Our water authority's central workshop builds remote-controlled carriers for dyke and canal banks, which take a drill, a sprayer or a tipping body. We need the hydraulic rubber track undercarriage for them: a left and a right track unit, to which we weld our own frame.

1. Quantity: 200 pairs a year, under a four-year framework tender.
2. Payload: 1,000 kg on the pair.
3. Oil: one pump section per track gives 32 L/min at 160 bar, with peaks of 200 bar. Our hoses end in G1/2, and the drain in G1/4.
4. Speed: at least 3.5 km/h. Fully loaded, it must turn on the spot where the ground grips at 0.7.
5. It must climb a 20 degree bank and stay there if the engine stops or a hose bursts.
6. Mean ground pressure: 25 kPa at most, counted over the belt's full width and flat length.
7. Gates and trailer: at most 1,050 mm over both tracks and 2.0 m long at any setting. Our deck lies 470 mm above the ground.
8. Each unit: at most 180 kg.
9. Our frame reaches each unit from between the tracks with two steel tubes, 60 mm square, 450 mm between centres.
10. A kerb or stone pushing the front of a unit straight back with 30 kN must bend nothing.
11. It works in mud and grit and is hosed down. Depot mechanics must tension and change tracks and renew grease with hand tools.
12. Wearing parts must fit either side. Belts, bearings and seals must be sold by more than one dealer.
13. Price aim: EUR 5,500 a pair. The maker is a farm machinery fabricator with two fitters for this line and at most EUR 15,000 for tooling.

---

**What the ground asks**

I allow 320 kg for the pair, so the loaded machine weighs 1,320 kg and each unit carries 6.5 kN. On a 20 degree bank the weight pulls each track back with 2.2 kN. Turning on the spot is harder. With 1,288 mm of belt on the ground and 716 mm between track middles, scrub asks 0.7 × 12.9 kN × 1,288 / (4 × 716) = 4.1 kN a side. Rolling and belt bending, taken as a fifth of the unit's load, bring it to 5.4 kN.

A narrower stance makes this worse: 600 mm would ask 6.2 kN. At 716 the tracks measure 946 mm over all, and 228 mm stays free between the motors for hoses.

A 230 mm belt on 1,288 mm of ground gives 12.9 kN / (2 × 0.23 × 1.288) = 22 kPa. A 180 mm belt would give 28, so it is out. I take an endless belt of 230 x 72 x 52, with forged cores and steel cords.

**One motor, straight onto the sprocket**

A fast motor with a planetary gear would work, but it adds a gearcase and its price. A slow orbital motor drives the sprocket directly, and the oil supply fixes its size. At 160 bar and 85 % efficiency, 500 cm³ gives 1,080 N m; at 32 L/min it turns at 60 rpm.

The sprocket follows from that. Fifteen teeth move 1,080 mm a turn, which is 3.9 km/h, and put the cords at a radius of 172 mm, so the pull is 6.3 kN. With this sprocket a 400 cm³ motor pulls only 5.0 kN, and a 630 runs at 3.1 km/h. Thirteen teeth are too slow, and eighteen pull too little and lift the belt past the deck at 470 mm. Fourteen and sixteen share a factor with 52 links, so the same teeth would keep meeting the same links; fifteen does not. Seventeen would pull only 5.5 kN, with hardly any margin.

The motor is bought with its brake and valve block. Twelve wet faces under a 12 kN spring hold 12 × 0.11 × 12 kN × 59.5 mm = 940 N m, against 381 N m on the bank. Oil pressure lifts the brake, so a burst hose closes it. Counterbalance valves control the descent.

The sprocket is a 20 mm disc of wear plate, in the 24 mm between the belt's horns. It is welded to a 42CrMo4 hub on the shaft's 1:10 taper. At 600 N m the nut draws the hub up with 125 kN, and the taper then holds about 1,670 N m without its key; the motor's peak is 1,350.

**A beam between the wheels**

The wheels run on both sides of the horns, so the frame has to fit between them. One box tube, 100 x 50 x 6, does that. A solid bar would add 28 kg and take the unit past 180 kg. The four bottom axles lie half sunk in the tube's underside, 330 mm apart. If the whole unit rests on its sprocket, the first saddle sees 6.5 kN × 298 mm, about 115 MPa, counting nothing for the axle welded into it. Resting on its idler at full stroke, it puts 6.5 kN × 496 mm on the third, about 191 MPa against a yield of 355.

The upper belt would sag about 33 mm over its whole span at 1 kN of tension. One carrier axle halfway brings that to about 8 mm. It stands at 700 mm from the sprocket. The customer's tubes meet the beam's inboard side, flush with its top, at 403 and 853 mm. There they pass the bottom wheels with 12 mm to spare and leave the room behind the tension screw free.

The motor sits inboard on a 20 mm plate, and a 20 mm bracket joins plate and beam. The bracket is cut away over the horns' lane. Welding pulls such a frame out of true, so the motor's seat, pilot bore and screw holes are milled afterwards.

**One wheel, twenty times**

Bottom and carrier wheels are the same piece, 4,000 a year. That pays for a foundry pattern and keeps one spare on the shelf. They are sand cast in ductile iron and then turned. Each runs on two 30205 taper roller bearings, the size that the idler uses too, behind a 35 x 52 x 7 seal.

The worst load is a stone under one wheel's outer edge. It bends the axle at its 25 mm seat with 6.5 kN × 41.5 mm, which is 176 MPa against a yield of 345. A screwed cap keeps mud out and comes off for fresh grease.

**Tension without a spring**

The front idler is raised, so the belt climbs at 37 degrees and rides up a kerb instead of pushing it. A recoil spring with a grease cylinder would soften blows, but it costs money and needs a grease gun. I choose a plain M16 screw that pushes a square slide in a tube, with a jam nut. The belt's own tension keeps the slide against the screw.

The idler then takes the 30 kN unsprung. The screw sees 30,000 / 157 mm² = 191 MPa, and each idler bearing 15 kN. The fork's bolt is a fit bolt in reamed holes, so its shank carries the load.

The idler's seals run on two hardened collars. Pressed on, they would need a puller each time the grease is renewed. Bored 25.01 mm for an axle of 24.985, they have 0.025 mm of play and slide off by hand, and the fork's arms keep them in place. An O-ring of 2 mm cord, squeezed to 1.5 mm in a recess at each collar's inner end, seals it to the axle.

**Building and servicing it**

Frames are sawn tube and laser-cut plate, welded in left and right jigs, which keeps the tooling money for jigs and two patterns. After machining and paint come the wheels, then the idler, fork, slide and screw, then motor and sprocket. The belt goes on last: it is hooked over the sprocket and levered over the retracted idler. The screw is then advanced until the lifted belt sags 10 to 25 mm.

The taper bearings ask for care. The fitters set each wheel to 0.05 mm of end play with its axle nut, and make up the idler's shims to suit its bearings.

No hoses come with the units. The two G1/2 ports face the idler, and each motor has a G1/4 drain above and a plugged one below, so one motor serves either side.

**Check against the brief**

- Payload: the beam and axles hold by the sums above. With a kerb under the sprocket I estimate 267 MPa at most in the frame, against a yield of 345. To be tested, and the motor's supplier must confirm the load on his shaft.
- Oil and ports: met at 32 L/min and 160 bar, with G1/2 ports and a G1/4 drain; the motor's supplier must confirm the 200 bar peaks.
- Speed: met, 3.9 km/h against 3.5. Turning on the spot: met, 6.3 kN against 5.4.
- Bank: met. Climbing asks about 3.4 kN a side of the 6.3, and the brake holds 2.5 times what is needed.
- Ground pressure: met, 22 kPa of 25.
- Size: met. 946 mm of 1,050 over the tracks, 1,810 mm of 2,000 long at full stroke, 416 mm high under the deck's 470.
- Mass: met, about 160 kg of 180 a unit by estimate.
- Frame tubes: met, with 12 mm to the wheels.
- 30 kN on the front: to be tested. I estimate up to 324 MPa in the fork against a yield of at least 345, and the idler's rim midway between two spokes needs a trial. Both must be calculated before release, and the fork or rim thickened if they would yield.
- Mud and hosing: to be tested.
- Hand tools: met for tension and for grease. The idler's axle and collars slide out by hand; its seals are then levered out, and new ones tapped in over the fresh grease. The idler backs off 35 mm before the fork's weld bead meets the housing; whether that makes a belt change easy is to be tested; if not, the housing and its riser must be shortened and the beam's top end cut back, as the idler then has only about 7 mm left to the beam.
- Spares: met. Belts, bearings and seals are trade sizes, and only the welded frames are handed.
- Price: not costed against EUR 5,500, nor the tooling against EUR 15,000; quotes and a time plan for the two fitters are needed. Direct drive, one wheel for all places, the plain screw and cut plate serve it.

Some weak spots stay open. There is no suspension. The sprocket runs at ground level, so kerbs load the motor's shaft and may call for a stronger motor. A blow straight up on the fully extended idler would bend the slide from about 16 kN; the buyer must say what blow to expect, and the slide and its tube be enlarged to suit. Greasing means taking off twenty caps, with the nuts and outer bearings behind them, and for the idlers the belts must come off and the idlers out of their forks.

design.py (build123d, millimetres) builds the pieces and their assembly, and ends with product, the parts list, where each made piece names the folder of its shop programs. Its other words: bodies: what moves as one, the first standing still; joins: how the copies of a body hold; joints: a tree, each at 0 in the pose drawn; stops: copies that meet at the end of a range; couples: gears, screws, belts and cables; followers: pushed along until they touch; rolls: how it runs on the floor; order: each copy with the way it comes from, and how far; show: about six seconds of the product at work; along: threaded on before the wire is fixed; part_of: the larger machine; carries: the load of its use; yearly: how many are made in a year; spec: the ratings, loads, sizes and flows of such a product; drives: what moves each axis; tools: tool points with their payload. Part 1 of 3:

FILE: design.py
"""Hydraulic rubber track undercarriage: a mirrored pair of track units.

X runs from the sprocket's axis to the idler. Round pieces are built about their own Z, which points outboard.
"""
import cmath
import math

from build123d import *


# ---- layout of one unit
GAUGE = 716
LEFT, RIGHT = 1, -1
SIDES = (LEFT, RIGHT)
PATH_Z = 42  # the track's roller path above the floor
WHEEL_D = 146
SINK = 1  # wheels press this far into the rubber
ROLLER_Z = PATH_Z + WHEEL_D / 2 - SINK
ROLLER_X0, ROLLER_STEP, ROLLERS = 298, 330, 4
ROLLER_XS = [ROLLER_X0 + k * ROLLER_STEP for k in range(ROLLERS)]
CARRIER_X, CARRIER_Z = 700, 301
STATIONS = [*((x, ROLLER_Z) for x in ROLLER_XS), (CARRIER_X, CARRIER_Z)]
IDLER_X, IDLER_Z, IDLER_D = 1404, 245, 190
SPROCKET_PATH_R = 163
SPROCKET_Z = PATH_Z + SPROCKET_PATH_R

# ---- rubber track 230 x 72 x 52; depths run outward from the roller path
TRACK_W, PITCH, LINKS = 230, 72, 52
CARCASS_T, EDGE_T, PATH_W = 18, 10, 170
FIRST_CORE_X = 44  # on the upper run
HORN_GAP, HORN_H, HORN_FOOT, HORN_TIP, HORN_LEAN, HORN_ROOT = 24, 32, (38, 21), (17, 12), 3, 3  # foot and tip: long, wide
BAR_D, BAR_SKIN = 24, 1  # drive bar of each forged core, with its skin of rubber
HOLE_L, HOLE_W = 42, 25  # for the sprocket's teeth
LUG_TOP, LUG_FOOT, LUG_ROOT = 23, 62, 9
LUG_BENDS = [(0, 13.5), (23, 67), (5, 114.5)]  # a block's middle line: ahead of its core, across
LUG_SHIFT, LUG_INNER_LEAN, LUG_OUTER_LEAN = 13, 13, 18
SIPES, SIPE_STEP, SIPE_W, SIPE_DEPTH = 10, 7.5, 3.5, 1.5
FLUTES, FLUTE_FAN, FLUTE_W = 3, 11, 1.6  # on each block's outer end
RIDGES, RIDGE_STEP, RIDGE_W = 3, 8, 2  # on the inner margins, over each core

# ---- frame
PLATE_T, THICK_T = 12, 20
BEAM_W, BEAM_H, BEAM_WALL, BEAM_R = 50, 100, 6, 8
BEAM_X, BEAM_TOP_END, BEAM_MITRE = 202, 1265, 25
BEAM_Z = ROLLER_Z  # the axles lie half sunk in its underside
BEAM_TOP = BEAM_Z + BEAM_H
BEAM_L = BEAM_TOP_END - BEAM_X + BEAM_H / 2 * math.tan(math.radians(BEAM_MITRE))  # along its middle
VENT_D = 8  # vents post and beam for welding, and drains them
CAP_T, CAP_W, CAP_H, CAP_R = 5, 45, 105, 4
BRACKET_H, BRACKET_IN, BRACKET_OUT = 220, 108, 36
HORN_LANE, LANE_R = 33, 10  # this far each side of the middle the bracket hangs no lower than the beam, 40 above the horns
MOTOR_PLATE_Y = HORN_LANE  # its outboard face
JIG_HOLE_D, JIG_HOLES = 6.6, [(125, way * 60) for way in (1, -1)]  # they place the motor plate in the welding jig, and hold it on the mill
MOTOR_SEAT_D, MOTOR_SEAT_DEPTH = 206, 1  # seat, pilot bore and screw holes are milled on the welded frame
FLANGE_Y = MOTOR_PLATE_Y + THICK_T - MOTOR_SEAT_DEPTH  # the motor's seat, inboard of the track's middle
PILOT_D, PILOT_PLAY = 160, 0.1  # wheel motor's pilot, 160 f8
MOTOR_PCD, MOTOR_SCREWS, MOTOR_SCREW_D, MOTOR_SCREW_L, MOTOR_HOLE = 180, 12, 10, 40, 11  # tightened to 65 N m
MOTOR_SCREW_START = 180 / MOTOR_SCREWS
LOCK_WASHER = (16, 2.5)  # DIN 7980 M10: outside, section
POST_L, POST_WALL, POST_R = 40, 4, 6
SADDLE_RISE = 6  # the carrier axle's centre above the post
POST_H = CARRIER_Z - SADDLE_RISE - BEAM_TOP

# ---- wheel and axle; stations are measured from the track's middle
# Every wheel and idler runs on two taper roller bearings 30205, back to back, and its hub is packed with lithium EP2 grease.
BEARING_BORE, BEARING_D, BEARING_T, CONE_W, CUP_W, CUP_RACE_D = 25, 52, 16.25, 15, 13, 41
CUP_ANGLE, BEARING_GAP = 14, 0.04
SEAT_D = BEARING_D - 0.025  # N7, as the cups turn
AXLE_SEAT_D = BEARING_BORE - 0.015  # g6: the cones stand still and slide on by hand
SHOULDER_BORE, SHOULDER_W = 44, 5  # both cups are pressed home against it
SEAL_D, SEAL_W = 35, 7  # DIN 3760 35 x 52 x 7
LIP_PRESS = 1  # a free lip lies this far inside its shaft
LEAD_IN, LEAD_L = 0.8, 2
HUB_D, HUB_IN, HUB_OUT = 66, 31, 85
RIM_IN, RIM_OUT, RIM_T, WEB_T = 34, 82, 4.5, 6  # the turned back guides the horns, with 1.5 of play
RIBS, RIB_T, RIB_TOP, RIB_R = 3, 5, 77, 2.2
DRAFT, CAST_R = 1.5, 3
SEAT_IN = 41  # back of the inner cone
SHOULDER_IN = SEAT_IN + BEARING_T
SHOULDER_OUT = SHOULDER_IN + SHOULDER_W
SEAT_OUT = SHOULDER_OUT + BEARING_T  # back of the outer cone
SLEEVE_BORE, SLEEVE_L, SLEEVE_PRESS = 30, 12.5, 0.04  # the seal runs on a hardened sleeve, pressed on after welding
SLEEVE_Y = SEAT_IN - SLEEVE_L
WAIST_D, WAIST_PLAY, AXLE_D = 35, 0.3, 40  # the waist lies in its saddle, and a collar each side places it
RELIEF_D, RELIEF_W = 13.7, 2.5
SEAT_END = SEAT_OUT - RELIEF_W  # short of the outer cone's back, so that the nut sets the bearings
AXLE_THREAD, FINE_PITCH, AXLE_END = 16, 1.5, 100
NUT_FLANGE_D, NUT_FLANGE_T, FLANGE_NUT_BODY, FLANGE_NUT_H = 34.5, 2.4, 16, 19.1  # DIN 6926 M16 x 1.5, self-locking, set to 0.05 of end play
HUB_THREAD, HUB_THREAD_L, HUB_RELIEF_D, HUB_RELIEF_W = 54, 7, 51.6, 2  # M54 x 1.5; the outer cup passes through it
HUB_BORE_Y = SHOULDER_OUT + CUP_W  # where the thread's bore begins
COLLAR_D, COLLAR_T, HEX_AF, HEX_H, NOSE_D, NOSE_H, NOSE_CHAMFER = 58, 2.5, 41, 9.5, 36, 9, 1.5
POCKET_D, POCKET_END, POCKET_MOUTH_D = 31, 16.5, 44  # room for the axle nut, its flange and grease

# ---- idler, fork and tensioner
IDLER_W, IDLER_RIM_T, IDLER_HUB_W = 20, 14, 55
SPOKES, SPOKE_W, SPOKE_T, SPOKE_TURN = 4, 19, 12, 17
WINDOW_LIP, WINDOW_R, WINDOW_DRAFT = 5.5, 3, 15
BOLT_D, BOLT_HOLE = 16, 17
FIT_D, FIT_PLAY, FIT_L, IDLER_BOLT_L = 17, 0.02, 82, 110  # fit bolt DIN 609 M16, in holes reamed through the welded fork; tightened to 120 N m
FORK_GAP = 58  # the arms are welded 0.5 wider on a jig, and are drawn as the bolt clamps them on the axle's ends
ARM_T, ARM_H, ARM_NOSE = PLATE_T, 46, 26
IDLER_SEAT = SHOULDER_W / 2 + BEARING_T  # back of each cone
SHIM_D, SHIM_T = 35, 0.5  # DIN 988 25 x 35 behind each cone, made up at assembly to 0.15 to 0.6 to suit the bearings
IDLER_PLAY = 0.1  # the shims leave this end play, or up to 0.05 less; the bolt then shortens the axle by 0.05
COLLAR_Y = IDLER_SEAT + SHIM_T + IDLER_PLAY / 2
COLLAR_L, COLLAR_BORE, COLLAR_LEAD = FORK_GAP / 2 - COLLAR_Y, BEARING_BORE + 0.01, 1.5  # H7: greased, they slide on and off by hand, and the arms keep them flush
COLLAR_O_RING_W = 2.4  # an O-ring 24 x 2, squeezed to 1.5 between collar and axle
RISER_W, RISER_H = 35, 20
HOUSING_X, HOUSING_L, HOUSING_W, HOUSING_WALL, HOUSING_R = 995, 230, 50, 4, 6
SLIDE_Z = BEAM_TOP + RISER_H + HOUSING_W / 2
END_PLATE_W, END_PLATE_R = 45, 4
SLIDE_W, SLIDE_R, SLIDE_CHAMFER = 41.3, 3, 2  # bright square bar 1 5/8 in, as drawn; greased, with 0.35 of play a side in the tube
SEAM_W, SEAM_DEPTH = 10, 1.5  # a groove underneath clears the tube's seam and drains the housing
SLIDE_BACK, SLIDE_OUT = 40, 50  # stroke from the setting drawn
BRIDGE_X = HOUSING_X + HOUSING_L + SLIDE_BACK
BRIDGE_W, BRIDGE_Z, BRIDGE_H = FORK_GAP + 2 * ARM_T, IDLER_Z - ARM_H / 2, 62
ARM_L = IDLER_X - BRIDGE_X - THICK_T
SCREW_L, SCREW_PITCH = 150, 2
M16_AF, M16_HEAD, M16_NUT, M16_LOCK_NUT, M16_WASHER = 24, 10, 14.8, 19.6, (30, 3)
WELD_NUT_H = 16.4  # ISO 4033 M16; its thread is chased after welding
JAM_NUT_X = HOUSING_X - PLATE_T - M16_NUT
SCREW_X = JAM_NUT_X - SLIDE_OUT
SCREW_FREE = SCREW_L - SLIDE_OUT + SCREW_PITCH  # backed off this far, it leaves its nuts
SLIDE_X = SCREW_X + SCREW_L
SLIDE_L = BRIDGE_X - SLIDE_X

# ---- sprocket
TEETH, SPROCKET_T, TIP_R, TIP_ROUND = 15, THICK_T, 177, 5
POCKET_R, FLANK = 13.5, 25  # seat of a drive bar; flank from the radius
ROOT_R = SPROCKET_PATH_R - BAR_D / 2
SPIGOT_D, SPIGOT_PLAY, BOSS_D = 68, 0.4, 100
TAPER_D, TAPER, TAPER_L = 40, 1 / 10, 38  # wheel motor's shaft; the hub's taper is finished after welding
TAPER_END = SPROCKET_T / 2 + 3
TAPER_SMALL = TAPER_D - TAPER * TAPER_L
HUB_DRAW = 0.6  # the nut pulls the hub this far up the dry taper to its place, and 0.2 further on an oily one
HUB_TAPER_D = TAPER_D - TAPER * HUB_DRAW
HUB_PROUD = 1  # the tightened hub still stands past the taper, so that the washer bears on it alone
HUB_FRONT, HUB_BACK, KEY_Y = TAPER_END + HUB_PROUD, TAPER_END - TAPER_L, TAPER_END - TAPER_L / 2
KEY_W, KEY_H, KEY_L, KEY_FLOOR, KEYWAY_TOP = 10, 8, 32, 14, 22.3  # DIN 6885 10 x 8 x 32
SHAFT_WASHER = (50, 8)
SHAFT_THREAD, SHAFT_PITCH = 24, 2  # the nut's 600 N m draw 125 kN, and the taper then holds 1670 N m without its key
CASTLE_AF, CASTLE_H, CASTLE_BODY, CROWN_D, CASTLE_SLOT = 36, 27, 19, 34, 5.5  # DIN 935 M24 x 2
CASTLE_Y = TAPER_END + HUB_PROUD + SHAFT_WASHER[1]
PIN_HOLE, PIN_D, PIN_L, PIN_EYE, PIN_SPREAD = 5, 4.5, 45, 9, 60  # ISO 1234 5 x 45
PIN_Y = CASTLE_Y + CASTLE_BODY + CASTLE_SLOT / 2
SHAFT_END = CASTLE_Y + CASTLE_H + 2

# ---- orbital wheel motor, 500 cm3, with parking brake and valve block; stations are measured inboard from the track's middle
DRUM_D, DRUM_RIM_D, DRUM_RIM_Y, DRUM_END, DRUM_TAPPED = 204, 214, 122, 139, 24
MOTOR_NOSE_Y, MOTOR_NOSE_D = 27, 116
SEAL_COVER_T, SEAL_PCD, SEAL_SCREWS, SEAL_SCREW_D, SEAL_SCREW_L, SEAL_SCREW_HEAD = 10, 100, 6, 6, 12, 10
LAND_D, MOTOR_SEAL_D, SEAL_LIP_D, SEAL_LIP_T = 45, 62, 50, 2  # the seal stands behind a lip of its cover
RING_NUT_D, RING_NUT_T = 62, 4  # sets the bearings
JOURNAL_D, MOTOR_CUP_D, MOTOR_CONE_W, MOTOR_CUP_W, MOTOR_RACE_D = 50, 80, 20, 15.5, 66  # two bearings 32010
CONE_BACKS, MOTOR_SHOULDER_D, BEARING_BOSS_D = (42, 86), 72, 96
BRAKE_Y, BRAKE_D, BRAKE_BORE, BRAKE_DISCS, BRAKE_DISC_T, BRAKE_PLAY = 52, 130, 108, 6, 1.5, 1  # twelve wet faces hold 940 N m
SHAFT_FLANGE_T, BELL_WALL = 6, 5  # the shaft's bell carries the discs
CASE_D, CASE_Y, PISTON_STEP_Y, PISTON_END = 152, 78, 80, 88  # 25 bar under the piston's step lift the brake, and 35 lift it by its whole 1 mm
BRAKE_SPRING_D, BRAKE_SPRING_BORE, BRAKE_SPRING_T = 150, 112, 4  # a disc spring, 6.8 high when free and 5 as fitted: 12 kN
GEAR_W, GEAR_D, WEAR_PLATE_T, WEAR_PLATE_BORE = 34, 140, 12, 44
LOBES, ORBIT, ROLLER_PCD, MOTOR_ROLLER_D, OIL_GAP = 6, 4.5, 96, 20, 0.02
TIE_PCD, TIE_D, TIE_L, TIE_HEAD = 112, 10, 70, 16
TIE_WASHER_BORE, TIE_WASHER_T = 10.2, 1  # the tie screws stand in oil, and a copper washer 10 x 16 x 1 seals each head
LINK_D, LINK_WAIST, LINK_HEAD, LINK_ENDS = 34, 30, 16, (52, 115)
SOCKET_L, SOCKET_MOUTH_D = 20, 38  # behind its splines the shaft's socket widens for the link's wobble
VALVE_DRIVE_D, VALVE_DRIVE_WAIST, VALVE_DRIVE_HEAD, VALVE_DRIVE_ENDS = 20, 12, 7, (131, 162.8)
VALVE_Y, VALVE_D, VALVE_T, VALVE_PCD, VALVE_ROOM_D, VALVE_PILOT_L = 157, 58, 12, 46, 66, 3
CHAMBER_PCD, OIL_WAY, FEED_D, PILOT_WAY = 87, 6, 8, 4  # each chamber's port reaches past the ring's bore, so that no lobe shuts it
BALANCE_D, BALANCE_FLANGE_D, BALANCE_FLANGE_T, BALANCE_L, BALANCE_PCD, BALANCE_SPRING_L = 40, 44, 3, 12, 30, 4
NOSE_O_RING, GEAR_O_RING, COVER_O_RING, VALVE_O_RING, LINE_O_RING = 83, 126, 155, 69, 6
O_RING_CORD, O_GROOVE_W, O_GROOVE_DEPTH = 2, 2.7, 1.5
COVER_FLANGE_D, COVER_FLANGE_T, COVER_D, COVER_END = 200, 10, 140, 173
COVER_PCD, COVER_SCREWS, COVER_SCREW_D, COVER_SCREW_L, COVER_HEAD = 176, 12, 12, 30, 18
FOOT_END, LOBE_END, PAD_END, BLOCK_END = 182, 222, 228, 234  # the steps of the valve block's casting: foot, lobes, port bosses, crown
FOOT_D, BARREL_D, BLOCK_CROWN_D, LOBE_D, BLOCK_CORNER_R, BLOCK_CHAMFER = 136, 88, 62, 26, 1.5, 1
CHEEK_ROOT, CHEEK_XS, BLOCK_H = (2, 28), (22, 46), 126  # two cheeks rise from the crown, one above and one below
PAD_X, BLOCK_FRONT, PAD_H, NOTCH_W = 54, 70, 108, 23  # the port pad; a notch parts its two bosses
LOBE_SCREWS, LOBE_SCREW_L = [(0, way * 46) for way in (1, -1)], 65
FOOT_SCREWS, FOOT_SCREW_L = [(-56, way * 16) for way in (1, -1)], 25
NAME_PLATE_D, NAME_PLATE_T = 52, 2
VALVE_SCREWS = [(-36, -29), (-36, 29), (46, 0)]  # two counterbalance valves, which also relieve shocks, and the brake's shuttle and reducing valve
CARTRIDGE_D, CARTRIDGE_L, CARTRIDGE_THREAD_L, PILOT_Y = 16, 34, 12, 203  # its pilot port; its main port lies level with the work ports
PILOT_RISER_X, PILOT_TURN_X, PILOT_UNDER, PILOT_OVER = 29, 21, (10, -10), (-12, -9)  # where the pilot drillings leave the feeds, turn, and pass each other
ROOM_FEED, RING_FEED = (-22, -15), (-12, 9)  # where the oil leaves the block: round the disc valve, and behind the balance ring
PILOT_STEP, PILOT_PLUG_Y, PILOT_PLUG_THREAD, PILOT_PLUG_D, PILOT_PLUG_T = 40, 215, 8, 12, 3
PILOT_SEAL = (9.9, 6.5, 1)  # each pilot plug's captive nitrile ring, ISO 9974-2 M8 x 1: outside, bore, height
PILOT_RECESS_D, PILOT_RECESS_DEPTH, PILOT_NECK_L = 10.2, 0.8, 1  # its room under the plug's collar
BRAKE_LINE_X = 90
PORT_Y, PORT_STEP, PORT_D, DRAIN_D, PORT_DEPTH, DRAIN_DEPTH = 194, 66, 20.955, 13.157, 14, 12  # ISO 1179-1 G1/2 on a flat of 34, and G1/4
G12_PITCH, G14_PITCH = 1.814, 1.337
PLUG_T, PORT_PLUG_D, DRAIN_PLUG_D = 7, 34, 22
DRAIN_Y, DRAIN_SEAT = 161, 76
DRAIN_DRILLED = 18  # each drain port is drilled on to this depth, so that the oil comes in under the fitting's end
DRAIN_GROOVE_L, DRAIN_GROOVE_DEPTH = 30, 2  # in the wear plate; they pass the leakage under the brake's spring when it lies flat
CASE_PLUG_D, CASE_PLUG_T, CASE_PLUG_KEY, CASE_PLUG_SOCKET = 18, 3, 6, 7  # DIN 908 G1/4 shuts the lower drain port
PLUG_RING_BORE, PLUG_RING_T = 14.2, 1.5  # copper, DIN 7603 14 x 18

FOOT = (Align.CENTER, Align.CENTER, Align.MIN)
HEAD = (Align.CENTER, Align.CENTER, Align.MAX)


def tan(degrees):
    return math.tan(math.radians(degrees))


def half_section(*points):
    """The half section (radius, z) of a round piece, to revolve about Z."""
    with BuildSketch(Plane.XZ) as section:
        with BuildLine():
            Polyline(*points, close=True)
        make_face()
    return section.sketch


def tube_section(w, h, wall, r, plane=Plane.XY):
    with BuildSketch(plane) as section:
        RectangleRounded(w, h, r)
        RectangleRounded(w - 2 * wall, h - 2 * wall, r - wall, mode=Mode.SUBTRACT)
    return section.sketch


# ---------------------------------------------------------------- the track's loop
CORD_DEPTH = TEETH * PITCH / (2 * math.pi) - SPROCKET_PATH_R  # the cords keep their length round every wheel
TURNS = [(0, SPROCKET_Z, SPROCKET_PATH_R), (ROLLER_XS[-1], ROLLER_Z, WHEEL_D / 2 - SINK),
         (IDLER_X, IDLER_Z, (IDLER_D + BAR_D - BAR_SKIN) / 2), (CARRIER_X, CARRIER_Z, WHEEL_D / 2 - SINK)]


def loop_runs():
    """For each wheel that turns the track: centre, radius, the outward angle at which the track arrives, its wrap, and the straight after it."""
    leaving = []
    for (x0, z0, r0), (x1, z1, r1) in zip(TURNS, TURNS[1:] + TURNS[:1]):
        apart = math.hypot(x1 - x0, z1 - z0)
        leaving.append((math.atan2(z1 - z0, x1 - x0) - math.acos((r0 - r1) / apart), math.sqrt(apart ** 2 - (r0 - r1) ** 2)))
    return [(*wheel, leaving[k - 1][0], (leaving[k][0] - leaving[k - 1][0]) % math.tau, leaving[k][1]) for k, wheel in enumerate(TURNS)]


RUNS = loop_runs()
LOOP_L = sum((r + CORD_DEPTH) * wrap + straight for _, _, r, _, wrap, straight in RUNS)
LINK_STEP = LOOP_L / LINKS


def on_loop(s):
    """The plane of the roller path at s along the cords: X is the way that the track runs, Z points outward."""
    s %= LOOP_L
    for x, z, r, arrives, wrap, straight in RUNS:
        arc = (r + CORD_DEPTH) * wrap
        if s <= arc + straight + 1e-9:
            angle = arrives + min(s, arc) / (r + CORD_DEPTH)
            out, along = Vector(math.cos(angle), 0, math.sin(angle)), Vector(-math.sin(angle), 0, math.cos(angle))
            return Plane(Vector(x, 0, z) + out * r + along * max(s - arc, 0), along, out)
        s -= arc + straight


def loop_line():
    """The roller path as one closed line of arcs and straights."""
    s = 0
    with BuildLine() as line:
        for _, _, r, _, wrap, straight in RUNS:
            arc = (r + CORD_DEPTH) * wrap
            ThreePointArc(*(on_loop(s + arc * f).origin for f in (0, 0.5, 1)))
            Line(on_loop(s + arc).origin, on_loop(s + arc + straight).origin)
            s += arc + straight
    return line.wire()


CORES = [k * LINK_STEP - FIRST_CORE_X for k in range(LINKS)]
ACROSS_LOOP = Plane(on_loop(0).origin, on_loop(0).y_dir, on_loop(0).x_dir)  # x across the track, y outward
SPROCKET_TURN = math.degrees(RUNS[0][3] + CORES[4] / (SPROCKET_PATH_R + CORD_DEPTH))  # a pocket meets a drive bar


def tread_block():
    """One angled, ribbed block, about its own middle along the track and the track's middle across it."""
    bends = [Vector(LUG_SHIFT - ahead, y, 0) for ahead, y in LUG_BENDS]
    outer_end = Plane(bends[-1] + Vector(0, 0, LUG_ROOT), (1, 0, 0), (0, 1, tan(LUG_OUTER_LEAN)))
    with BuildPart() as block:
        for start, end in zip(bends, bends[1:]):
            with BuildSketch(Plane(start, (1, 0, 0), (0, -1, 0))):
                Polygon((-LUG_FOOT / 2, LUG_ROOT), (LUG_FOOT / 2, LUG_ROOT), (LUG_TOP / 2, PATH_Z), (-LUG_TOP / 2, PATH_Z), align=None)
            extrude(amount=(end - start).length, dir=end - start)
        split(bisect_by=Plane(bends[0] + Vector(0, 0, LUG_ROOT), z_dir=(0, 1, -tan(LUG_INNER_LEAN))))
        split(bisect_by=outer_end, keep=Keep.BOTTOM)
        with Locations((0, (bends[0].Y + bends[-1].Y) / 2 - 1.5, PATH_Z)):
            with GridLocations(0, SIPE_STEP, 1, SIPES):
                Box(2 * LUG_FOOT, SIPE_W, 2 * SIPE_DEPTH, mode=Mode.SUBTRACT)
        with Locations(*[outer_end.location * Pos(-3, -1.4 * PATH_Z) * Rot(0, 0, (k - 1) * FLUTE_FAN) * Pos(0, PATH_Z - 6) * Rot(0, 45, 0) for k in range(FLUTES)]):
            Box(FLUTE_W, PATH_Z - CARCASS_T + 4, FLUTE_W, mode=Mode.SUBTRACT)
    return block.part


def track_core():
    """What stands out of the rubber at each forged core: two guide horns and the drive bar between them."""
    inner = HORN_GAP / 2
    with BuildPart() as core:
        with BuildSketch(Plane.XZ):
            Polygon((-HORN_FOOT[0] / 2, HORN_ROOT), (HORN_FOOT[0] / 2, HORN_ROOT), (HORN_TIP[0] / 2, -HORN_H), (-HORN_TIP[0] / 2, -HORN_H), align=None)
        extrude(amount=TRACK_W / 4, both=True)
        with BuildSketch(Plane.YZ):
            Polygon((inner, HORN_ROOT), (inner + HORN_FOOT[1], HORN_ROOT), (inner + HORN_LEAN + HORN_TIP[1], -HORN_H), (inner + HORN_LEAN, -HORN_H), align=None)
            mirror(about=Plane.YZ)
        extrude(amount=HORN_FOOT[0], both=True, mode=Mode.INTERSECT)
        Cylinder(BAR_D / 2, HORN_GAP + 2 * HORN_LEAN, rotation=(90, 0, 0))
    return core.part


def margin_ridges():
    slope = math.degrees(math.atan2(CARCASS_T - EDGE_T, (TRACK_W - PATH_W) / 2))
    with BuildPart() as ridges:
        with Locations(Location((0, (TRACK_W + PATH_W) / 4, (CARCASS_T - EDGE_T) / 2), (slope, 0, 0)) * Rot(0, 45, 0)):
            Box(RIDGE_W, (TRACK_W - PATH_W) / 2 - 2, RIDGE_W)
        mirror(about=Plane.XZ)
    return ridges.part


def make_track():
    """The endless belt as it is sold. Its 52 steel cores and two bands of steel cord are vulcanised in; they are drawn in one with the rubber"""
    block, core, ridges = tread_block(), track_core(), margin_ridges()
    with BuildPart() as track:
        with BuildSketch(ACROSS_LOOP):
            Polygon((-PATH_W / 2, 0), (PATH_W / 2, 0), (TRACK_W / 2, CARCASS_T - EDGE_T), (TRACK_W / 2, CARCASS_T),
                    (-TRACK_W / 2, CARCASS_T), (-TRACK_W / 2, CARCASS_T - EDGE_T), align=None)
        sweep(path=loop_line())
        with Locations(*[on_loop(s + LINK_STEP / 2) for s in CORES]):
            Box(HOLE_L, HOLE_W, 3 * CARCASS_T, mode=Mode.SUBTRACT)
        with Locations(*[on_loop(s) for s in CORES]):
            add(core)
        with Locations(*[on_loop(s + (k - 1) * RIDGE_STEP) for s in CORES for k in range(RIDGES)]):
            add(ridges)
        with Locations(*[on_loop(s - way * LUG_SHIFT).location * Rot(0, 0, turn) for s in CORES for way, turn in ((1, 0), (-1, 180))]):
            add(block)
        with Locations((0, 0, 0), (ROLLER_XS[-1], 0, 0)):
            Box(PITCH, TRACK_W, CARCASS_T, align=HEAD, mode=Mode.SUBTRACT)  # the floor flattens the blocks that roll onto it
    return track.part


# ---------------------------------------------------------------- frame
def make_beam():
    with BuildPart() as beam:
        extrude(tube_section(BEAM_W, BEAM_H, BEAM_WALL, BEAM_R, Plane.YZ), BEAM_L + BEAM_H)
        split(bisect_by=Plane((BEAM_L, 0, 0), z_dir=(1, 0, tan(BEAM_MITRE))), keep=Keep.BOTTOM)
        with Locations(*[(x - BEAM_X, 0, -BEAM_H / 2) for x in ROLLER_XS]):
            Cylinder(WAIST_D / 2, BEAM_W, rotation=(90, 0, 0), mode=Mode.SUBTRACT)  # axle saddles
        with Locations((CARRIER_X - BEAM_X, 0, 0)):
            Hole(VENT_D / 2)
    return beam.part


def make_beam_cap():
    with BuildPart() as cap:
        with BuildSketch():
            RectangleRounded(CAP_H, CAP_W, CAP_R)
        extrude(amount=CAP_T)
    return cap.part


def make_bracket():
    """X is outboard and Y up; it is turned over for the other side."""
    with BuildPart() as bracket:
        with BuildSketch() as flat:
            with Locations(((BRACKET_OUT - BRACKET_IN) / 2, 0)):
                Rectangle(BRACKET_IN + BRACKET_OUT, BRACKET_H)
            with Locations((-HORN_LANE, BEAM_Z - SPROCKET_Z)):
                Rectangle(BRACKET_IN, BRACKET_H, align=(Align.MIN, Align.MAX), mode=Mode.SUBTRACT)
            root = flat.vertices().group_by(Axis.Y)[1].sort_by(Axis.X)[0]
            fillet([corner for corner in flat.vertices() if corner != root], 2)
            fillet(flat.vertices().sort_by_distance(root)[0], LANE_R)
        extrude(amount=THICK_T / 2, both=True)
    return bracket.part


def motor_plate_outline():
    with BuildSketch() as outline:
        Circle(BRACKET_H / 2)
        Rectangle(BEAM_X - THICK_T, BRACKET_H, align=(Align.MIN, Align.CENTER))
    return outline.sketch


def make_motor_plate():
    with BuildPart() as plate:
        extrude(motor_plate_outline(), THICK_T)
        Cylinder(MOTOR_SEAT_D / 2, MOTOR_SEAT_DEPTH, align=FOOT, mode=Mode.SUBTRACT)
        Hole(PILOT_D / 2)
        chamfer(plate.edges(Select.LAST).filter_by(GeomType.CIRCLE).sort_by(Axis.Z)[0], LEAD_IN)
        with PolarLocations(MOTOR_PCD / 2, MOTOR_SCREWS, MOTOR_SCREW_START):
            Hole(MOTOR_HOLE / 2)
        with Locations(*JIG_HOLES):
            Hole(JIG_HOLE_D / 2)
    return plate.part


def make_carrier_post():
    with BuildPart() as post:
        extrude(tube_section(POST_L, BEAM_W, POST_WALL, POST_R), POST_H)
        with Locations((0, 0, POST_H + SADDLE_RISE)):
            Cylinder(WAIST_D / 2, BEAM_W, rotation=(90, 0, 0), mode=Mode.SUBTRACT)  # axle saddle
    return post.part


WAIST_END, STEP_D, STEP_END = BEAM_W / 2 + WAIST_PLAY, SLEEVE_BORE + SLEEVE_PRESS, SEAT_IN - 0.5  # the cone bears on the sleeve, not on the step
AXLE_PROFILE = [(WAIST_D / 2, 0), (WAIST_D / 2, WAIST_END), (AXLE_D / 2, WAIST_END), (AXLE_D / 2, SLEEVE_Y),
                (STEP_D / 2, SLEEVE_Y), (STEP_D / 2, STEP_END - LEAD_L), (STEP_D / 2 - LEAD_IN, STEP_END),
                (AXLE_SEAT_D / 2, STEP_END), (AXLE_SEAT_D / 2, SEAT_END - LEAD_L), (AXLE_SEAT_D / 2 - LEAD_IN, SEAT_END),
                (RELIEF_D / 2, SEAT_END), (RELIEF_D / 2, SEAT_OUT), (AXLE_THREAD / 2, SEAT_OUT),
                (AXLE_THREAD / 2, AXLE_END - 1), (AXLE_THREAD / 2 - 1, AXLE_END)]


def make_roller_axle():
    with BuildPart() as axle:
        revolve(half_section((0, 0), *AXLE_PROFILE, (0, AXLE_END)), Axis.Z)
        mirror(about=Plane.XY)
    return axle.part


def make_riser():
    with BuildPart() as riser:
        Box(HOUSING_L, RISER_W, RISER_H, align=(Align.MIN, Align.CENTER, Align.CENTER))
    return riser.part


def make_tensioner_housing():
    with BuildPart() as housing:
        extrude(tube_section(HOUSING_W, HOUSING_W, HOUSING_WALL, HOUSING_R, Plane.YZ), HOUSING_L)
    return housing.part


def make_end_plate():
    with BuildPart() as plate:
        with BuildSketch():
            RectangleRounded(END_PLATE_W, END_PLATE_W, END_PLATE_R)
            Circle(BOLT_HOLE / 2, mode=Mode.SUBTRACT)
        extrude(amount=PLATE_T)
    return plate.part


# ---------------------------------------------------------------- wheels
def wheel_casting(stock=0):
    """The dished wheel before it is bored, with stock on tread, back, rim and hub faces."""
    rear, floor = RIM_IN - stock, RIM_IN + WEB_T
    rim_foot, hub_foot = WHEEL_D / 2 - RIM_T - (RIM_OUT - floor) * tan(DRAFT), HUB_D / 2 + (HUB_OUT - floor) * tan(DRAFT)
    lean = stock and tan(DRAFT)
    with BuildPart() as casting:
        with BuildSketch(Plane.XZ) as section:
            with BuildLine():
                Polyline((0, HUB_IN - stock), (HUB_D / 2 + stock, HUB_IN - stock), (HUB_D / 2 + 3 * stock, rear),
                         (WHEEL_D / 2 + stock + (RIM_OUT + stock - rear) * lean, rear), (WHEEL_D / 2 + stock, RIM_OUT + stock),
                         (WHEEL_D / 2 - RIM_T + stock * tan(DRAFT), RIM_OUT + stock), (rim_foot, floor), (hub_foot, floor),
                         (HUB_D / 2 - stock * tan(DRAFT), HUB_OUT + stock), (0, HUB_OUT + stock), close=True)
            make_face()
            fillet(section.vertices().filter_by(lambda v: abs(v.Y - floor) < 0.1), CAST_R)
        revolve(axis=Axis.Z)
        with BuildSketch(Plane.XY.offset(RIB_TOP)):
            with PolarLocations((HUB_D + WHEEL_D - RIM_T) / 4 - 1, RIBS):
                Rectangle((WHEEL_D - HUB_D) / 2 - 1, RIB_T)
        extrude(amount=floor - 1 - RIB_TOP, taper=-DRAFT)
        fillet(casting.edges(Select.NEW).filter_by(lambda e: e.center().Z < RIB_TOP - 0.1), RIB_R)
    return casting.part


def make_wheel():
    with BuildPart() as wheel:
        add(wheel_casting())
        revolve(half_section((0, HUB_IN), (SEAT_D / 2 + LEAD_IN, HUB_IN), (SEAT_D / 2, HUB_IN + LEAD_IN), (SEAT_D / 2, SHOULDER_IN),
                             (SHOULDER_BORE / 2, SHOULDER_IN), (SHOULDER_BORE / 2, SHOULDER_OUT), (SEAT_D / 2, SHOULDER_OUT), (SEAT_D / 2, HUB_BORE_Y),
                             (HUB_THREAD / 2, HUB_BORE_Y), (HUB_THREAD / 2, HUB_OUT), (0, HUB_OUT)), Axis.Z, mode=Mode.SUBTRACT)
        chamfer(wheel.edges().filter_by(GeomType.CIRCLE).filter_by(lambda e: e.radius > WHEEL_D / 2 - 0.1), LEAD_IN)
    return wheel.part


def make_hub_cap():
    with BuildPart() as cap:
        revolve(half_section((0, -HUB_THREAD_L), (HUB_THREAD / 2 - 1, -HUB_THREAD_L), (HUB_THREAD / 2, 1 - HUB_THREAD_L), (HUB_THREAD / 2, -HUB_RELIEF_W),
                             (HUB_RELIEF_D / 2, -HUB_RELIEF_W), (HUB_RELIEF_D / 2, 0), (COLLAR_D / 2, 0), (COLLAR_D / 2, COLLAR_T), (0, COLLAR_T)), Axis.Z)
        with BuildSketch(Plane.XY.offset(COLLAR_T)):
            RegularPolygon(HEX_AF / 2, 6, major_radius=False)
        extrude(amount=HEX_H)
        with Locations((0, 0, COLLAR_T + HEX_H)):
            Cylinder(NOSE_D / 2, NOSE_H, align=FOOT)
        chamfer(cap.edges().sort_by(Axis.Z)[-1], NOSE_CHAMFER)
        with Locations((0, 0, POCKET_END)):
            Cylinder(POCKET_D / 2, POCKET_END + HUB_THREAD_L, align=HEAD, mode=Mode.SUBTRACT)
        Cylinder(POCKET_MOUTH_D / 2, HUB_THREAD_L, align=HEAD, mode=Mode.SUBTRACT)
    return cap.part


# ---------------------------------------------------------------- idler and fork
def idler_casting(stock=0):
    """The spoked idler before it is bored, with stock on tread and hub faces; it is parted at its middle."""
    lean, inner = tan(DRAFT), IDLER_D / 2 - IDLER_RIM_T
    with BuildPart() as casting:
        with BuildSketch(Plane.XZ) as section:
            with BuildLine():
                Polyline((0, 0), (IDLER_D / 2 + stock * (1 + lean * IDLER_W / 4), 0), (IDLER_D / 2 + stock, IDLER_W / 2), (inner + 0.5, IDLER_W / 2),
                         (inner, SPOKE_T / 2), (HUB_D / 2 + (IDLER_HUB_W - SPOKE_T) / 2 * lean, SPOKE_T / 2),
                         (HUB_D / 2 - stock * lean, IDLER_HUB_W / 2 + stock), (0, IDLER_HUB_W / 2 + stock), close=True)
            make_face()
            fillet(section.vertices().filter_by(lambda v: abs(v.Y - SPOKE_T / 2) < 0.1), CAST_R)
        revolve(axis=Axis.Z)
        with BuildSketch() as windows:
            Circle(inner - WINDOW_LIP)
            Circle(HUB_D / 2 + WINDOW_LIP, mode=Mode.SUBTRACT)
            with PolarLocations(0, SPOKES):
                Rectangle(inner, SPOKE_W, align=(Align.MIN, Align.CENTER), mode=Mode.SUBTRACT)
            fillet(windows.vertices(), WINDOW_R)
        extrude(amount=SPOKE_T / 2 + 1, taper=-WINDOW_DRAFT, mode=Mode.SUBTRACT)
        mirror(about=Plane.XY)
    return casting.part


def make_idler():
    with BuildPart() as idler:
        add(idler_casting())
        Hole(SHOULDER_BORE / 2)
        with Locations(*[(0, 0, way * (SHOULDER_W + IDLER_HUB_W) / 2) for way in (1, -1)]):
            Cylinder(SEAT_D / 2, IDLER_HUB_W, mode=Mode.SUBTRACT)
        edges = idler.edges().filter_by(GeomType.CIRCLE).filter_by(lambda e: abs(e.arc_center.Z) > SHOULDER_W)
        chamfer(edges.filter_by(lambda e: min(abs(e.radius - d / 2) for d in (SEAT_D, IDLER_D)) < 0.01), LEAD_IN)
    return idler.part


def make_idler_axle():
    with BuildPart() as axle:
        Cylinder(AXLE_SEAT_D / 2, FORK_GAP)
        chamfer(axle.edges().filter_by(GeomType.CIRCLE), LEAD_IN)
        Hole(FIT_D / 2)
    return axle.part


def make_idler_collar():  # hardened, as the idler's seal runs on it
    with BuildPart() as collar:
        revolve(half_section((COLLAR_BORE / 2, 0), (SEAL_D / 2 - LEAD_IN, 0), (SEAL_D / 2, COLLAR_LEAD), (SEAL_D / 2, COLLAR_L), (COLLAR_BORE / 2, COLLAR_L)), Axis.Z)
        Cylinder(COLLAR_BORE / 2 + O_GROOVE_DEPTH, O_GROOVE_W, align=FOOT, mode=Mode.SUBTRACT)  # the O-ring's recess, open toward the shim
    return collar.part


def make_idler_o_ring():
    """It seals a collar to the axle, and is drawn as squeezed there."""
    inner, outer = AXLE_SEAT_D / 2, COLLAR_BORE / 2 + O_GROOVE_DEPTH
    with BuildPart() as ring:
        with BuildSketch(Plane.XZ):
            with Locations(((inner + outer) / 2, 0)):
                SlotOverall(COLLAR_O_RING_W, outer - inner, rotation=90)
        revolve(axis=Axis.Z)
    return ring.part


def make_slide():
    with BuildPart() as slide:
        with BuildSketch(Plane.YZ):
            RectangleRounded(SLIDE_W, SLIDE_W, SLIDE_R)
        extrude(amount=SLIDE_L)
        chamfer(slide.edges().group_by(Axis.X)[0], SLIDE_CHAMFER)  # lead-in at the tail
        with Locations((SLIDE_L / 2, 0, -SLIDE_W / 2)):
            Box(SLIDE_L, SEAM_W, 2 * SEAM_DEPTH, mode=Mode.SUBTRACT)
    return slide.part


def make_fork_bridge():
    with BuildPart() as bridge:
        with BuildSketch():
            RectangleRounded(BRIDGE_W, BRIDGE_H, 2)
        extrude(amount=THICK_T)
    return bridge.part


def make_fork_arm():
    with BuildPart() as arm:
        with BuildSketch() as flat:
            with Locations(((ARM_NOSE - ARM_L) / 2, 0)):
                Rectangle(ARM_L + ARM_NOSE, ARM_H)
            fillet(flat.vertices().group_by(Axis.X)[-1], 4)
            Circle(FIT_D / 2, mode=Mode.SUBTRACT)
        extrude(amount=ARM_T)
    return arm.part


# ---------------------------------------------------------------- sprocket
def make_sprocket():
    seat, reach = ROOT_R + POCKET_R, TIP_R - ROOT_R
    touch = (seat - POCKET_R * math.sin(math.radians(FLANK)), POCKET_R * math.cos(math.radians(FLANK)))
    mouth = (touch[0] + reach, touch[1] + reach * tan(FLANK))
    with BuildSketch() as pocket:
        with BuildLine():
            ThreePointArc((touch[0], -touch[1]), (ROOT_R, 0), touch)
            Polyline(touch, mouth, (mouth[0], -mouth[1]), (touch[0], -touch[1]))
        make_face()
    with BuildPart() as sprocket:
        with BuildSketch() as flat:
            Circle(TIP_R)
            with PolarLocations(0, TEETH):
                add(pocket.sketch, mode=Mode.SUBTRACT)
            fillet(flat.vertices().filter_by(lambda v: math.hypot(v.X, v.Y) > TIP_R - 0.1), TIP_ROUND)
            Circle((SPIGOT_D + SPIGOT_PLAY) / 2, mode=Mode.SUBTRACT)
        extrude(amount=SPROCKET_T / 2, both=True)
    return sprocket.part


def make_sprocket_hub():
    with BuildPart() as hub:
        revolve(half_section((HUB_TAPER_D / 2, HUB_BACK), (BOSS_D / 2 - 1, HUB_BACK), (BOSS_D / 2, HUB_BACK + 1), (BOSS_D / 2, -SPROCKET_T / 2),
                             (SPIGOT_D / 2, -SPROCKET_T / 2), (SPIGOT_D / 2, HUB_FRONT - 1), (SPIGOT_D / 2 - 1, HUB_FRONT),
                             ((HUB_TAPER_D - TAPER * (HUB_FRONT - HUB_BACK)) / 2, HUB_FRONT)), Axis.Z)
        Box(KEYWAY_TOP, KEY_W, 2 * TAPER_L, align=(Align.MIN, Align.CENTER, Align.CENTER), mode=Mode.SUBTRACT)
    return hub.part


# ---------------------------------------------------------------- the bought motor; Z points outboard from the track's middle
CHAMBERS = LOBES + 1
CHAMBER_START, COVER_SCREW_START = 180 / CHAMBERS, 180 / COVER_SCREWS
HOUSING_FRONT, COVER_BACK = MOTOR_NOSE_Y + SEAL_COVER_T, DRUM_END + COVER_FLANGE_T
CUP_BACKS = (CONE_BACKS[0] + MOTOR_CONE_W, CONE_BACKS[1] - MOTOR_CONE_W)
PISTON_Y = BRAKE_Y + 2 * BRAKE_DISCS * BRAKE_DISC_T
PISTON_SEALS = ((PISTON_Y + CASE_Y) / 2, (PISTON_STEP_Y + PISTON_END) / 2)
GEAR_Y = DRUM_END - GEAR_W
WEAR_PLATE_Y = GEAR_Y - WEAR_PLATE_T
BALANCE_Y = VALVE_Y + VALVE_T
BALANCE_FLOOR, BALANCE_SEAL_Y = BALANCE_Y + BALANCE_L + BALANCE_SPRING_L, (COVER_END + BALANCE_Y + BALANCE_L) / 2
CARTRIDGE_NOSE, SHUTTLE_X = LOBE_END - CARTRIDGE_L, VALVE_SCREWS[-1][0]
BLOCK_SCREWS = LOBE_SCREWS + FOOT_SCREWS
BLOCK_TAPPED = FOOT_SCREW_L - FOOT_END + COVER_END + 3
DRAIN_R = (GEAR_D + CASE_D) / 4  # the room round the roller ring leads the leakage to the drain ports
O_RING_SUNK = O_GROOVE_DEPTH - O_RING_CORD / 2


def o_ring_groove(bore):
    """In a flat face; it lies under z = 0."""
    return make_ring(bore + 2 * O_GROOVE_W, bore, O_GROOVE_DEPTH).moved(Pos(0, 0, -O_GROOVE_DEPTH))


def round_groove(d, station, depth=O_GROOVE_DEPTH, width=O_GROOVE_W):
    """In a round face of diameter d, inside or outside."""
    return make_ring(d + 2 * depth, d - 2 * depth, width).moved(Pos(0, 0, -station - width / 2))


def stations(*points):
    """The half section (radius, station) of a round part of the motor."""
    return half_section(*[(r, -y) for r, y in points])


def oil_way(d, *points):
    """Drillings that meet at the points (x, y, station); their plugged outer ends are left out"""
    points = [Vector(x, y, -station) for x, y, station in points]
    with BuildPart() as way:
        for start, end in zip(points, points[1:]):
            with Locations(Plane(start, z_dir=end - start)):
                Cylinder(d / 2, (end - start).length, align=FOOT)
        for corner in points[1:-1]:
            with Locations(corner):
                Cylinder(d / 2 + 0.3, d + 0.6)
    return way.part


def slant_way(front, rear, start, end):
    """A slant drilling between two circles on two faces, which runs on past both."""
    more = (rear - front) / 2 / (end - start) * OIL_WAY
    return oil_way(OIL_WAY, (front / 2 - more, 0, start - OIL_WAY), (rear / 2 + more, 0, end + OIL_WAY))


def make_motor_housing():
    pilot, seat, shoulder, boss = (PILOT_D - PILOT_PLAY) / 2, MOTOR_CUP_D / 2, MOTOR_SHOULDER_D / 2, BEARING_BOSS_D / 2
    boss_end, brake_port = CUP_BACKS[1] + MOTOR_CUP_W, (CASE_Y + PISTON_STEP_Y) / 2
    with BuildPart() as housing:
        revolve(stations((seat, HOUSING_FRONT), (pilot - 1, HOUSING_FRONT), (pilot, HOUSING_FRONT + LEAD_L), (pilot, FLANGE_Y), (DRUM_D / 2, FLANGE_Y),
                         (DRUM_D / 2, DRUM_RIM_Y), (DRUM_RIM_D / 2, DRUM_RIM_Y), (DRUM_RIM_D / 2, DRUM_END), (CASE_D / 2, DRUM_END), (CASE_D / 2, CASE_Y),
                         (BRAKE_D / 2, CASE_Y), (BRAKE_D / 2, BRAKE_Y), (boss, BRAKE_Y), (boss, boss_end), (seat, boss_end),
                         (seat, CUP_BACKS[1]), (shoulder, CUP_BACKS[1]), (shoulder, CUP_BACKS[0]), (seat, CUP_BACKS[0])), Axis.Z)
        chamfer(housing.edges().filter_by(GeomType.CIRCLE).group_by(SortBy.RADIUS)[-1], 2)
        with Locations((0, 0, -FLANGE_Y)):
            with PolarLocations(MOTOR_PCD / 2, MOTOR_SCREWS, MOTOR_SCREW_START):
                Cylinder(MOTOR_SCREW_D / 2, DRUM_TAPPED, align=HEAD, mode=Mode.SUBTRACT)
        with Locations((0, 0, -HOUSING_FRONT)):
            add(o_ring_groove(NOSE_O_RING), mode=Mode.SUBTRACT)
            with PolarLocations(SEAL_PCD / 2, SEAL_SCREWS):
                Cylinder(SEAL_SCREW_D / 2, SEAL_SCREW_L, align=HEAD, mode=Mode.SUBTRACT)
        with Locations((0, 0, -DRUM_END)):
            with PolarLocations(COVER_PCD / 2, COVER_SCREWS, COVER_SCREW_START):
                Cylinder(COVER_SCREW_D / 2, DRUM_TAPPED, align=FOOT, mode=Mode.SUBTRACT)
        for x, bore in ((0, COVER_O_RING), (BRAKE_LINE_X, LINE_O_RING)):
            with Locations((x, 0, O_GROOVE_DEPTH - DRUM_END)):
                add(o_ring_groove(bore), mode=Mode.SUBTRACT)
        add(oil_way(PILOT_WAY, (BRAKE_LINE_X, 0, DRUM_END), (BRAKE_LINE_X, 0, brake_port), (CASE_D / 2 - 2, 0, brake_port)), mode=Mode.SUBTRACT)
    return housing.part


def make_motor_seal_cover():
    with BuildPart() as cover:
        Cylinder(MOTOR_NOSE_D / 2, SEAL_COVER_T, align=HEAD)
        chamfer(cover.edges().sort_by(Axis.Z)[-1], 1)
        Hole(SEAL_LIP_D / 2)
        with Locations((0, 0, -SEAL_LIP_T)):
            Cylinder(MOTOR_SEAL_D / 2, SEAL_COVER_T, align=HEAD, mode=Mode.SUBTRACT)
        with PolarLocations(SEAL_PCD / 2, SEAL_SCREWS):
            CounterBoreHole(SEAL_SCREW_D / 2 + 0.25, SEAL_SCREW_HEAD / 2 + 0.25, SEAL_SCREW_D)
    return cover.part


def make_motor_brake_piston():
    """Its spring presses it on the discs, which are splined by turns to shaft and housing; their teeth are left out"""
    bore, nose, step = BRAKE_BORE / 2 + BRAKE_PLAY, BRAKE_D / 2 - OIL_GAP, CASE_D / 2 - OIL_GAP
    with BuildPart() as piston:
        revolve(stations((bore, PISTON_Y), (nose, PISTON_Y), (nose, PISTON_STEP_Y), (step, PISTON_STEP_Y), (step, PISTON_END), (bore, PISTON_END)), Axis.Z)
        for d, station in zip((BRAKE_D, CASE_D), PISTON_SEALS):
            add(round_groove(d, station), mode=Mode.SUBTRACT)
    return piston.part

def make_motor_brake_spring():
    inner, outer = BRAKE_SPRING_BORE / 2, BRAKE_SPRING_D / 2
    with BuildPart() as spring:
        revolve(stations((inner, PISTON_END), (outer, WEAR_PLATE_Y - BRAKE_SPRING_T), (outer, WEAR_PLATE_Y), (inner, PISTON_END + BRAKE_SPRING_T)), Axis.Z)
    return spring.part


def make_motor_wear_plate():
    with BuildPart() as plate:
        Cylinder(CASE_D / 2 - OIL_GAP, WEAR_PLATE_T, align=FOOT)
        Hole(WEAR_PLATE_BORE / 2)
        with PolarLocations(TIE_PCD / 2, CHAMBERS, CHAMBER_START):
            Hole(TIE_D / 2)
        with PolarLocations(DRAIN_R, 2, 90):  # notches for the leakage
            Hole(FEED_D / 2)
        with Locations((0, 0, WEAR_PLATE_T)):
            with PolarLocations((CASE_D - DRAIN_GROOVE_L) / 2, 2, 90):
                Box(DRAIN_GROOVE_L, OIL_WAY, DRAIN_GROOVE_DEPTH, align=HEAD, mode=Mode.SUBTRACT)
    return plate.part


def make_motor_roller_ring():
    with BuildPart() as ring:
        Cylinder(GEAR_D / 2, GEAR_W, align=HEAD)
        Hole(ROLLER_PCD / 2 - 0.5)
        with PolarLocations(ROLLER_PCD / 2, CHAMBERS):
            Hole(MOTOR_ROLLER_D / 2)
        with PolarLocations(TIE_PCD / 2, CHAMBERS, CHAMBER_START):
            Hole(TIE_D / 2 + 0.25)
        with Locations((0, 0, 0), (0, 0, O_GROOVE_DEPTH - GEAR_W)):
            add(o_ring_groove(GEAR_O_RING), mode=Mode.SUBTRACT)
    return ring.part


def make_motor_roller():
    with BuildPart() as roller:
        Cylinder(MOTOR_ROLLER_D / 2, GEAR_W, align=HEAD)
    return roller.part


def make_motor_rotor():
    """Six lobes: the path of a roller's centre round the orbiting rotor, set in by the roller's radius."""
    def flank(t):
        centre = ROLLER_PCD / 2 * cmath.exp(1j * t) - ORBIT * cmath.exp(1j * CHAMBERS * t)
        normal = ROLLER_PCD / 2 * cmath.exp(1j * t) - ORBIT * CHAMBERS * cmath.exp(1j * CHAMBERS * t)
        point = centre - normal / abs(normal) * (MOTOR_ROLLER_D / 2 + OIL_GAP)
        return point.real, point.imag

    with BuildPart() as rotor:
        with BuildSketch(Plane.XY.offset(-OIL_GAP)):
            with BuildLine():
                Spline(*[flank(math.tau * k / (48 * LOBES)) for k in range(48 * LOBES)], periodic=True)
            make_face()
            Circle(LINK_D / 2 + OIL_GAP, mode=Mode.SUBTRACT)
        extrude(amount=2 * OIL_GAP - GEAR_W)
    return rotor.part


def wobble(ends):
    """A cardan shaft's lean, with one head on the motor's axis and one in the rotor."""
    return math.degrees(math.atan2(ORBIT, ends[1] - ends[0]))


def crowned_head(d, length):
    """The half section of a splined head that can rock in its bore; the teeth are left out"""
    with BuildSketch() as head:
        Circle(d / 2)
        Rectangle(d, length, align=(Align.MIN, Align.CENTER), mode=Mode.INTERSECT)
    return head.sketch


def make_motor_drive_link():
    """It takes the rotor's slow turn to the shaft."""
    span = math.hypot(LINK_ENDS[1] - LINK_ENDS[0], ORBIT)
    with BuildPart() as link:
        with BuildSketch(Plane.XZ):
            Rectangle(LINK_WAIST / 2, span, align=(Align.MIN, Align.MAX))
            with Locations((0, 0), (0, -span)):
                add(crowned_head(LINK_D, LINK_HEAD))
        revolve(axis=Axis.Z)
    return link.part


def make_motor_valve_drive():
    """It takes the same turn to the disc valve; its ball ends stand between drive link and port block."""
    span = math.hypot(VALVE_DRIVE_ENDS[1] - VALVE_DRIVE_ENDS[0], ORBIT)
    ball = 2 * (VALVE_DRIVE_ENDS[0] - LINK_ENDS[1]) * math.cos(math.radians(wobble(LINK_ENDS))) - LINK_HEAD
    with BuildPart() as link:
        with BuildSketch(Plane.XZ):
            Rectangle(VALVE_DRIVE_WAIST / 2, span, align=(Align.MIN, Align.MAX))
            add(crowned_head(LINK_D, VALVE_DRIVE_HEAD))
            add(crowned_head(ball, LINK_D))
            with Locations((0, -span)):
                add(crowned_head(VALVE_DRIVE_D, LINK_D))
        revolve(axis=Axis.Z)
    return link.part


def make_motor_distributor():
    """The motor's rear cover. A slant way leads from the valve's face to each chamber."""
    brake_y = DRUM_END + COVER_FLANGE_T / 2
    with BuildPart() as cover:
        revolve(stations((VALVE_DRIVE_WAIST, DRUM_END), (COVER_FLANGE_D / 2, DRUM_END), (COVER_FLANGE_D / 2, COVER_BACK - 2), (COVER_FLANGE_D / 2 - 2, COVER_BACK),
                         (COVER_D / 2, COVER_BACK), (COVER_D / 2, COVER_END), (VALVE_ROOM_D / 2, COVER_END), (VALVE_ROOM_D / 2, VALVE_Y + VALVE_PILOT_L),
                         (VALVE_D / 2 + 2 * OIL_GAP, VALVE_Y + VALVE_PILOT_L), (VALVE_D / 2 + 2 * OIL_GAP, VALVE_Y), (VALVE_DRIVE_WAIST, VALVE_Y)), Axis.Z)
        for way in (1, -1):  # drain bosses
            with BuildSketch(Plane((0, way * DRAIN_SEAT, -DRAIN_Y), (1, 0, 0), (0, -1, 0))):
                Circle(DRAIN_PLUG_D / 2)
                Rectangle(DRAIN_PLUG_D, DRAIN_Y - COVER_BACK, align=(Align.CENTER, Align.MIN))
            extrude(amount=way * DRAIN_DEPTH)
            with Locations(Plane((0, way * DRAIN_SEAT, -DRAIN_Y), z_dir=(0, way, 0))):
                Cylinder(DRAIN_D / 2, DRAIN_DEPTH, align=HEAD, mode=Mode.SUBTRACT)
            add(oil_way(PILOT_WAY, (0, way * DRAIN_SEAT, DRAIN_Y), (0, way * (DRAIN_SEAT - DRAIN_DRILLED), DRAIN_Y), (0, way * DRAIN_R, DRUM_END - 2)), mode=Mode.SUBTRACT)
        with PolarLocations(0, CHAMBERS, CHAMBER_START):
            add(slant_way(CHAMBER_PCD, VALVE_PCD, DRUM_END, VALVE_Y), mode=Mode.SUBTRACT)
        with Locations((0, 0, -COVER_END)):
            with PolarLocations(TIE_PCD / 2, CHAMBERS, CHAMBER_START):
                Hole(TIE_D / 2 + 0.25)
                Cylinder(TIE_HEAD / 2 + 0.5, TIE_D + TIE_WASHER_T, align=FOOT, mode=Mode.SUBTRACT)
            with PolarLocations(COVER_PCD / 2, COVER_SCREWS, COVER_SCREW_START):
                Hole(COVER_SCREW_D / 2 + 0.5)
            with Locations(*BLOCK_SCREWS):
                Cylinder(TIE_D / 2, BLOCK_TAPPED, align=FOOT, mode=Mode.SUBTRACT)
        add(oil_way(PILOT_WAY, (SHUTTLE_X, 0, COVER_END), (SHUTTLE_X, 0, brake_y), (BRAKE_LINE_X, 0, brake_y), (BRAKE_LINE_X, 0, DRUM_END)), mode=Mode.SUBTRACT)
    return cover.part


def make_motor_disc_valve():
    """Its twelve holes lead by turns to the room round it and to the balance ring, so that three chambers fill while three empty."""
    turn = VALVE_PILOT_L + OIL_WAY / 2 + 1
    with BuildPart() as valve:
        Cylinder(VALVE_D / 2, VALVE_T, align=HEAD)
        Hole(VALVE_DRIVE_D / 2 + OIL_GAP)
        Cylinder(VALVE_PCD - VALVE_D / 2, 0.5, align=HEAD, mode=Mode.SUBTRACT)  # only a narrow land bears
        with PolarLocations(0, LOBES, 90 / LOBES):
            add(oil_way(OIL_WAY, (VALVE_PCD / 2, 0, 0), (VALVE_PCD / 2, 0, turn), (VALVE_D, 0, turn)), mode=Mode.SUBTRACT)
        with PolarLocations(0, LOBES, -90 / LOBES):
            add(slant_way(VALVE_PCD, BALANCE_PCD + 2, 0, VALVE_T), mode=Mode.SUBTRACT)
    return valve.part


def make_motor_balance_ring():
    """A wave spring and the oil of either port press it on the valve, and the valve on its face; it parts the two ports."""
    bore, seal = VALVE_DRIVE_D / 2 + OIL_GAP, BALANCE_SEAL_Y - BALANCE_Y
    with BuildPart() as ring:
        revolve(stations((bore, 0), (BALANCE_FLANGE_D / 2, 0), (BALANCE_FLANGE_D / 2, BALANCE_FLANGE_T), (BALANCE_D / 2 - OIL_GAP, BALANCE_FLANGE_T),
                         (BALANCE_D / 2 - OIL_GAP, BALANCE_L), (bore, BALANCE_L)), Axis.Z)
        add(round_groove(BALANCE_PCD + 2, 0, OIL_WAY / 2, PILOT_WAY), mode=Mode.SUBTRACT)
        for d in (BALANCE_D, VALVE_DRIVE_D):
            add(round_groove(d, seal), mode=Mode.SUBTRACT)
        with PolarLocations(BALANCE_PCD / 2, 2 * LOBES):
            Hole(PILOT_WAY / 2)
    return ring.part


def corners(sketch):
    """The vertices at which an outline bends sharply."""
    edges = sketch.wire().order_edges()
    return [sketch.vertices().sort_by_distance(a @ 1)[0] for a, b in zip(edges, edges[1:] + edges[:1]) if (a % 1).dot(b % 0) < 0.999]


def block_step(end, barrel_d, lobes=(), pad=True):
    """One step of the valve block's casting: a barrel with two cheeks, the port pad beside them, and a lobe round each screw and cartridge."""
    half = [CHEEK_ROOT, *((x, BLOCK_H / 2) for x in CHEEK_XS), (PAD_X, PAD_H / 2), *[(BLOCK_FRONT, PAD_H / 2)] * pad]
    with BuildPart() as step:
        with BuildSketch(Plane.XY.offset(-COVER_END)) as outline:
            Circle(barrel_d / 2)
            Polygon(*[(x, -y) for x, y in half], *reversed(half), align=None)
            for lobe in lobes:
                with Locations(lobe):
                    Circle(LOBE_D / 2)
            if end > LOBE_END:
                with Locations((BLOCK_FRONT, 0)):
                    SlotCenterToCenter(2 * (BLOCK_FRONT - SHUTTLE_X), NOTCH_W, mode=Mode.SUBTRACT)
            fillet(corners(outline), BLOCK_CORNER_R)
        extrude(amount=COVER_END - end)
        chamfer(step.edges().group_by(Axis.Z)[0], BLOCK_CHAMFER)
    return step.part
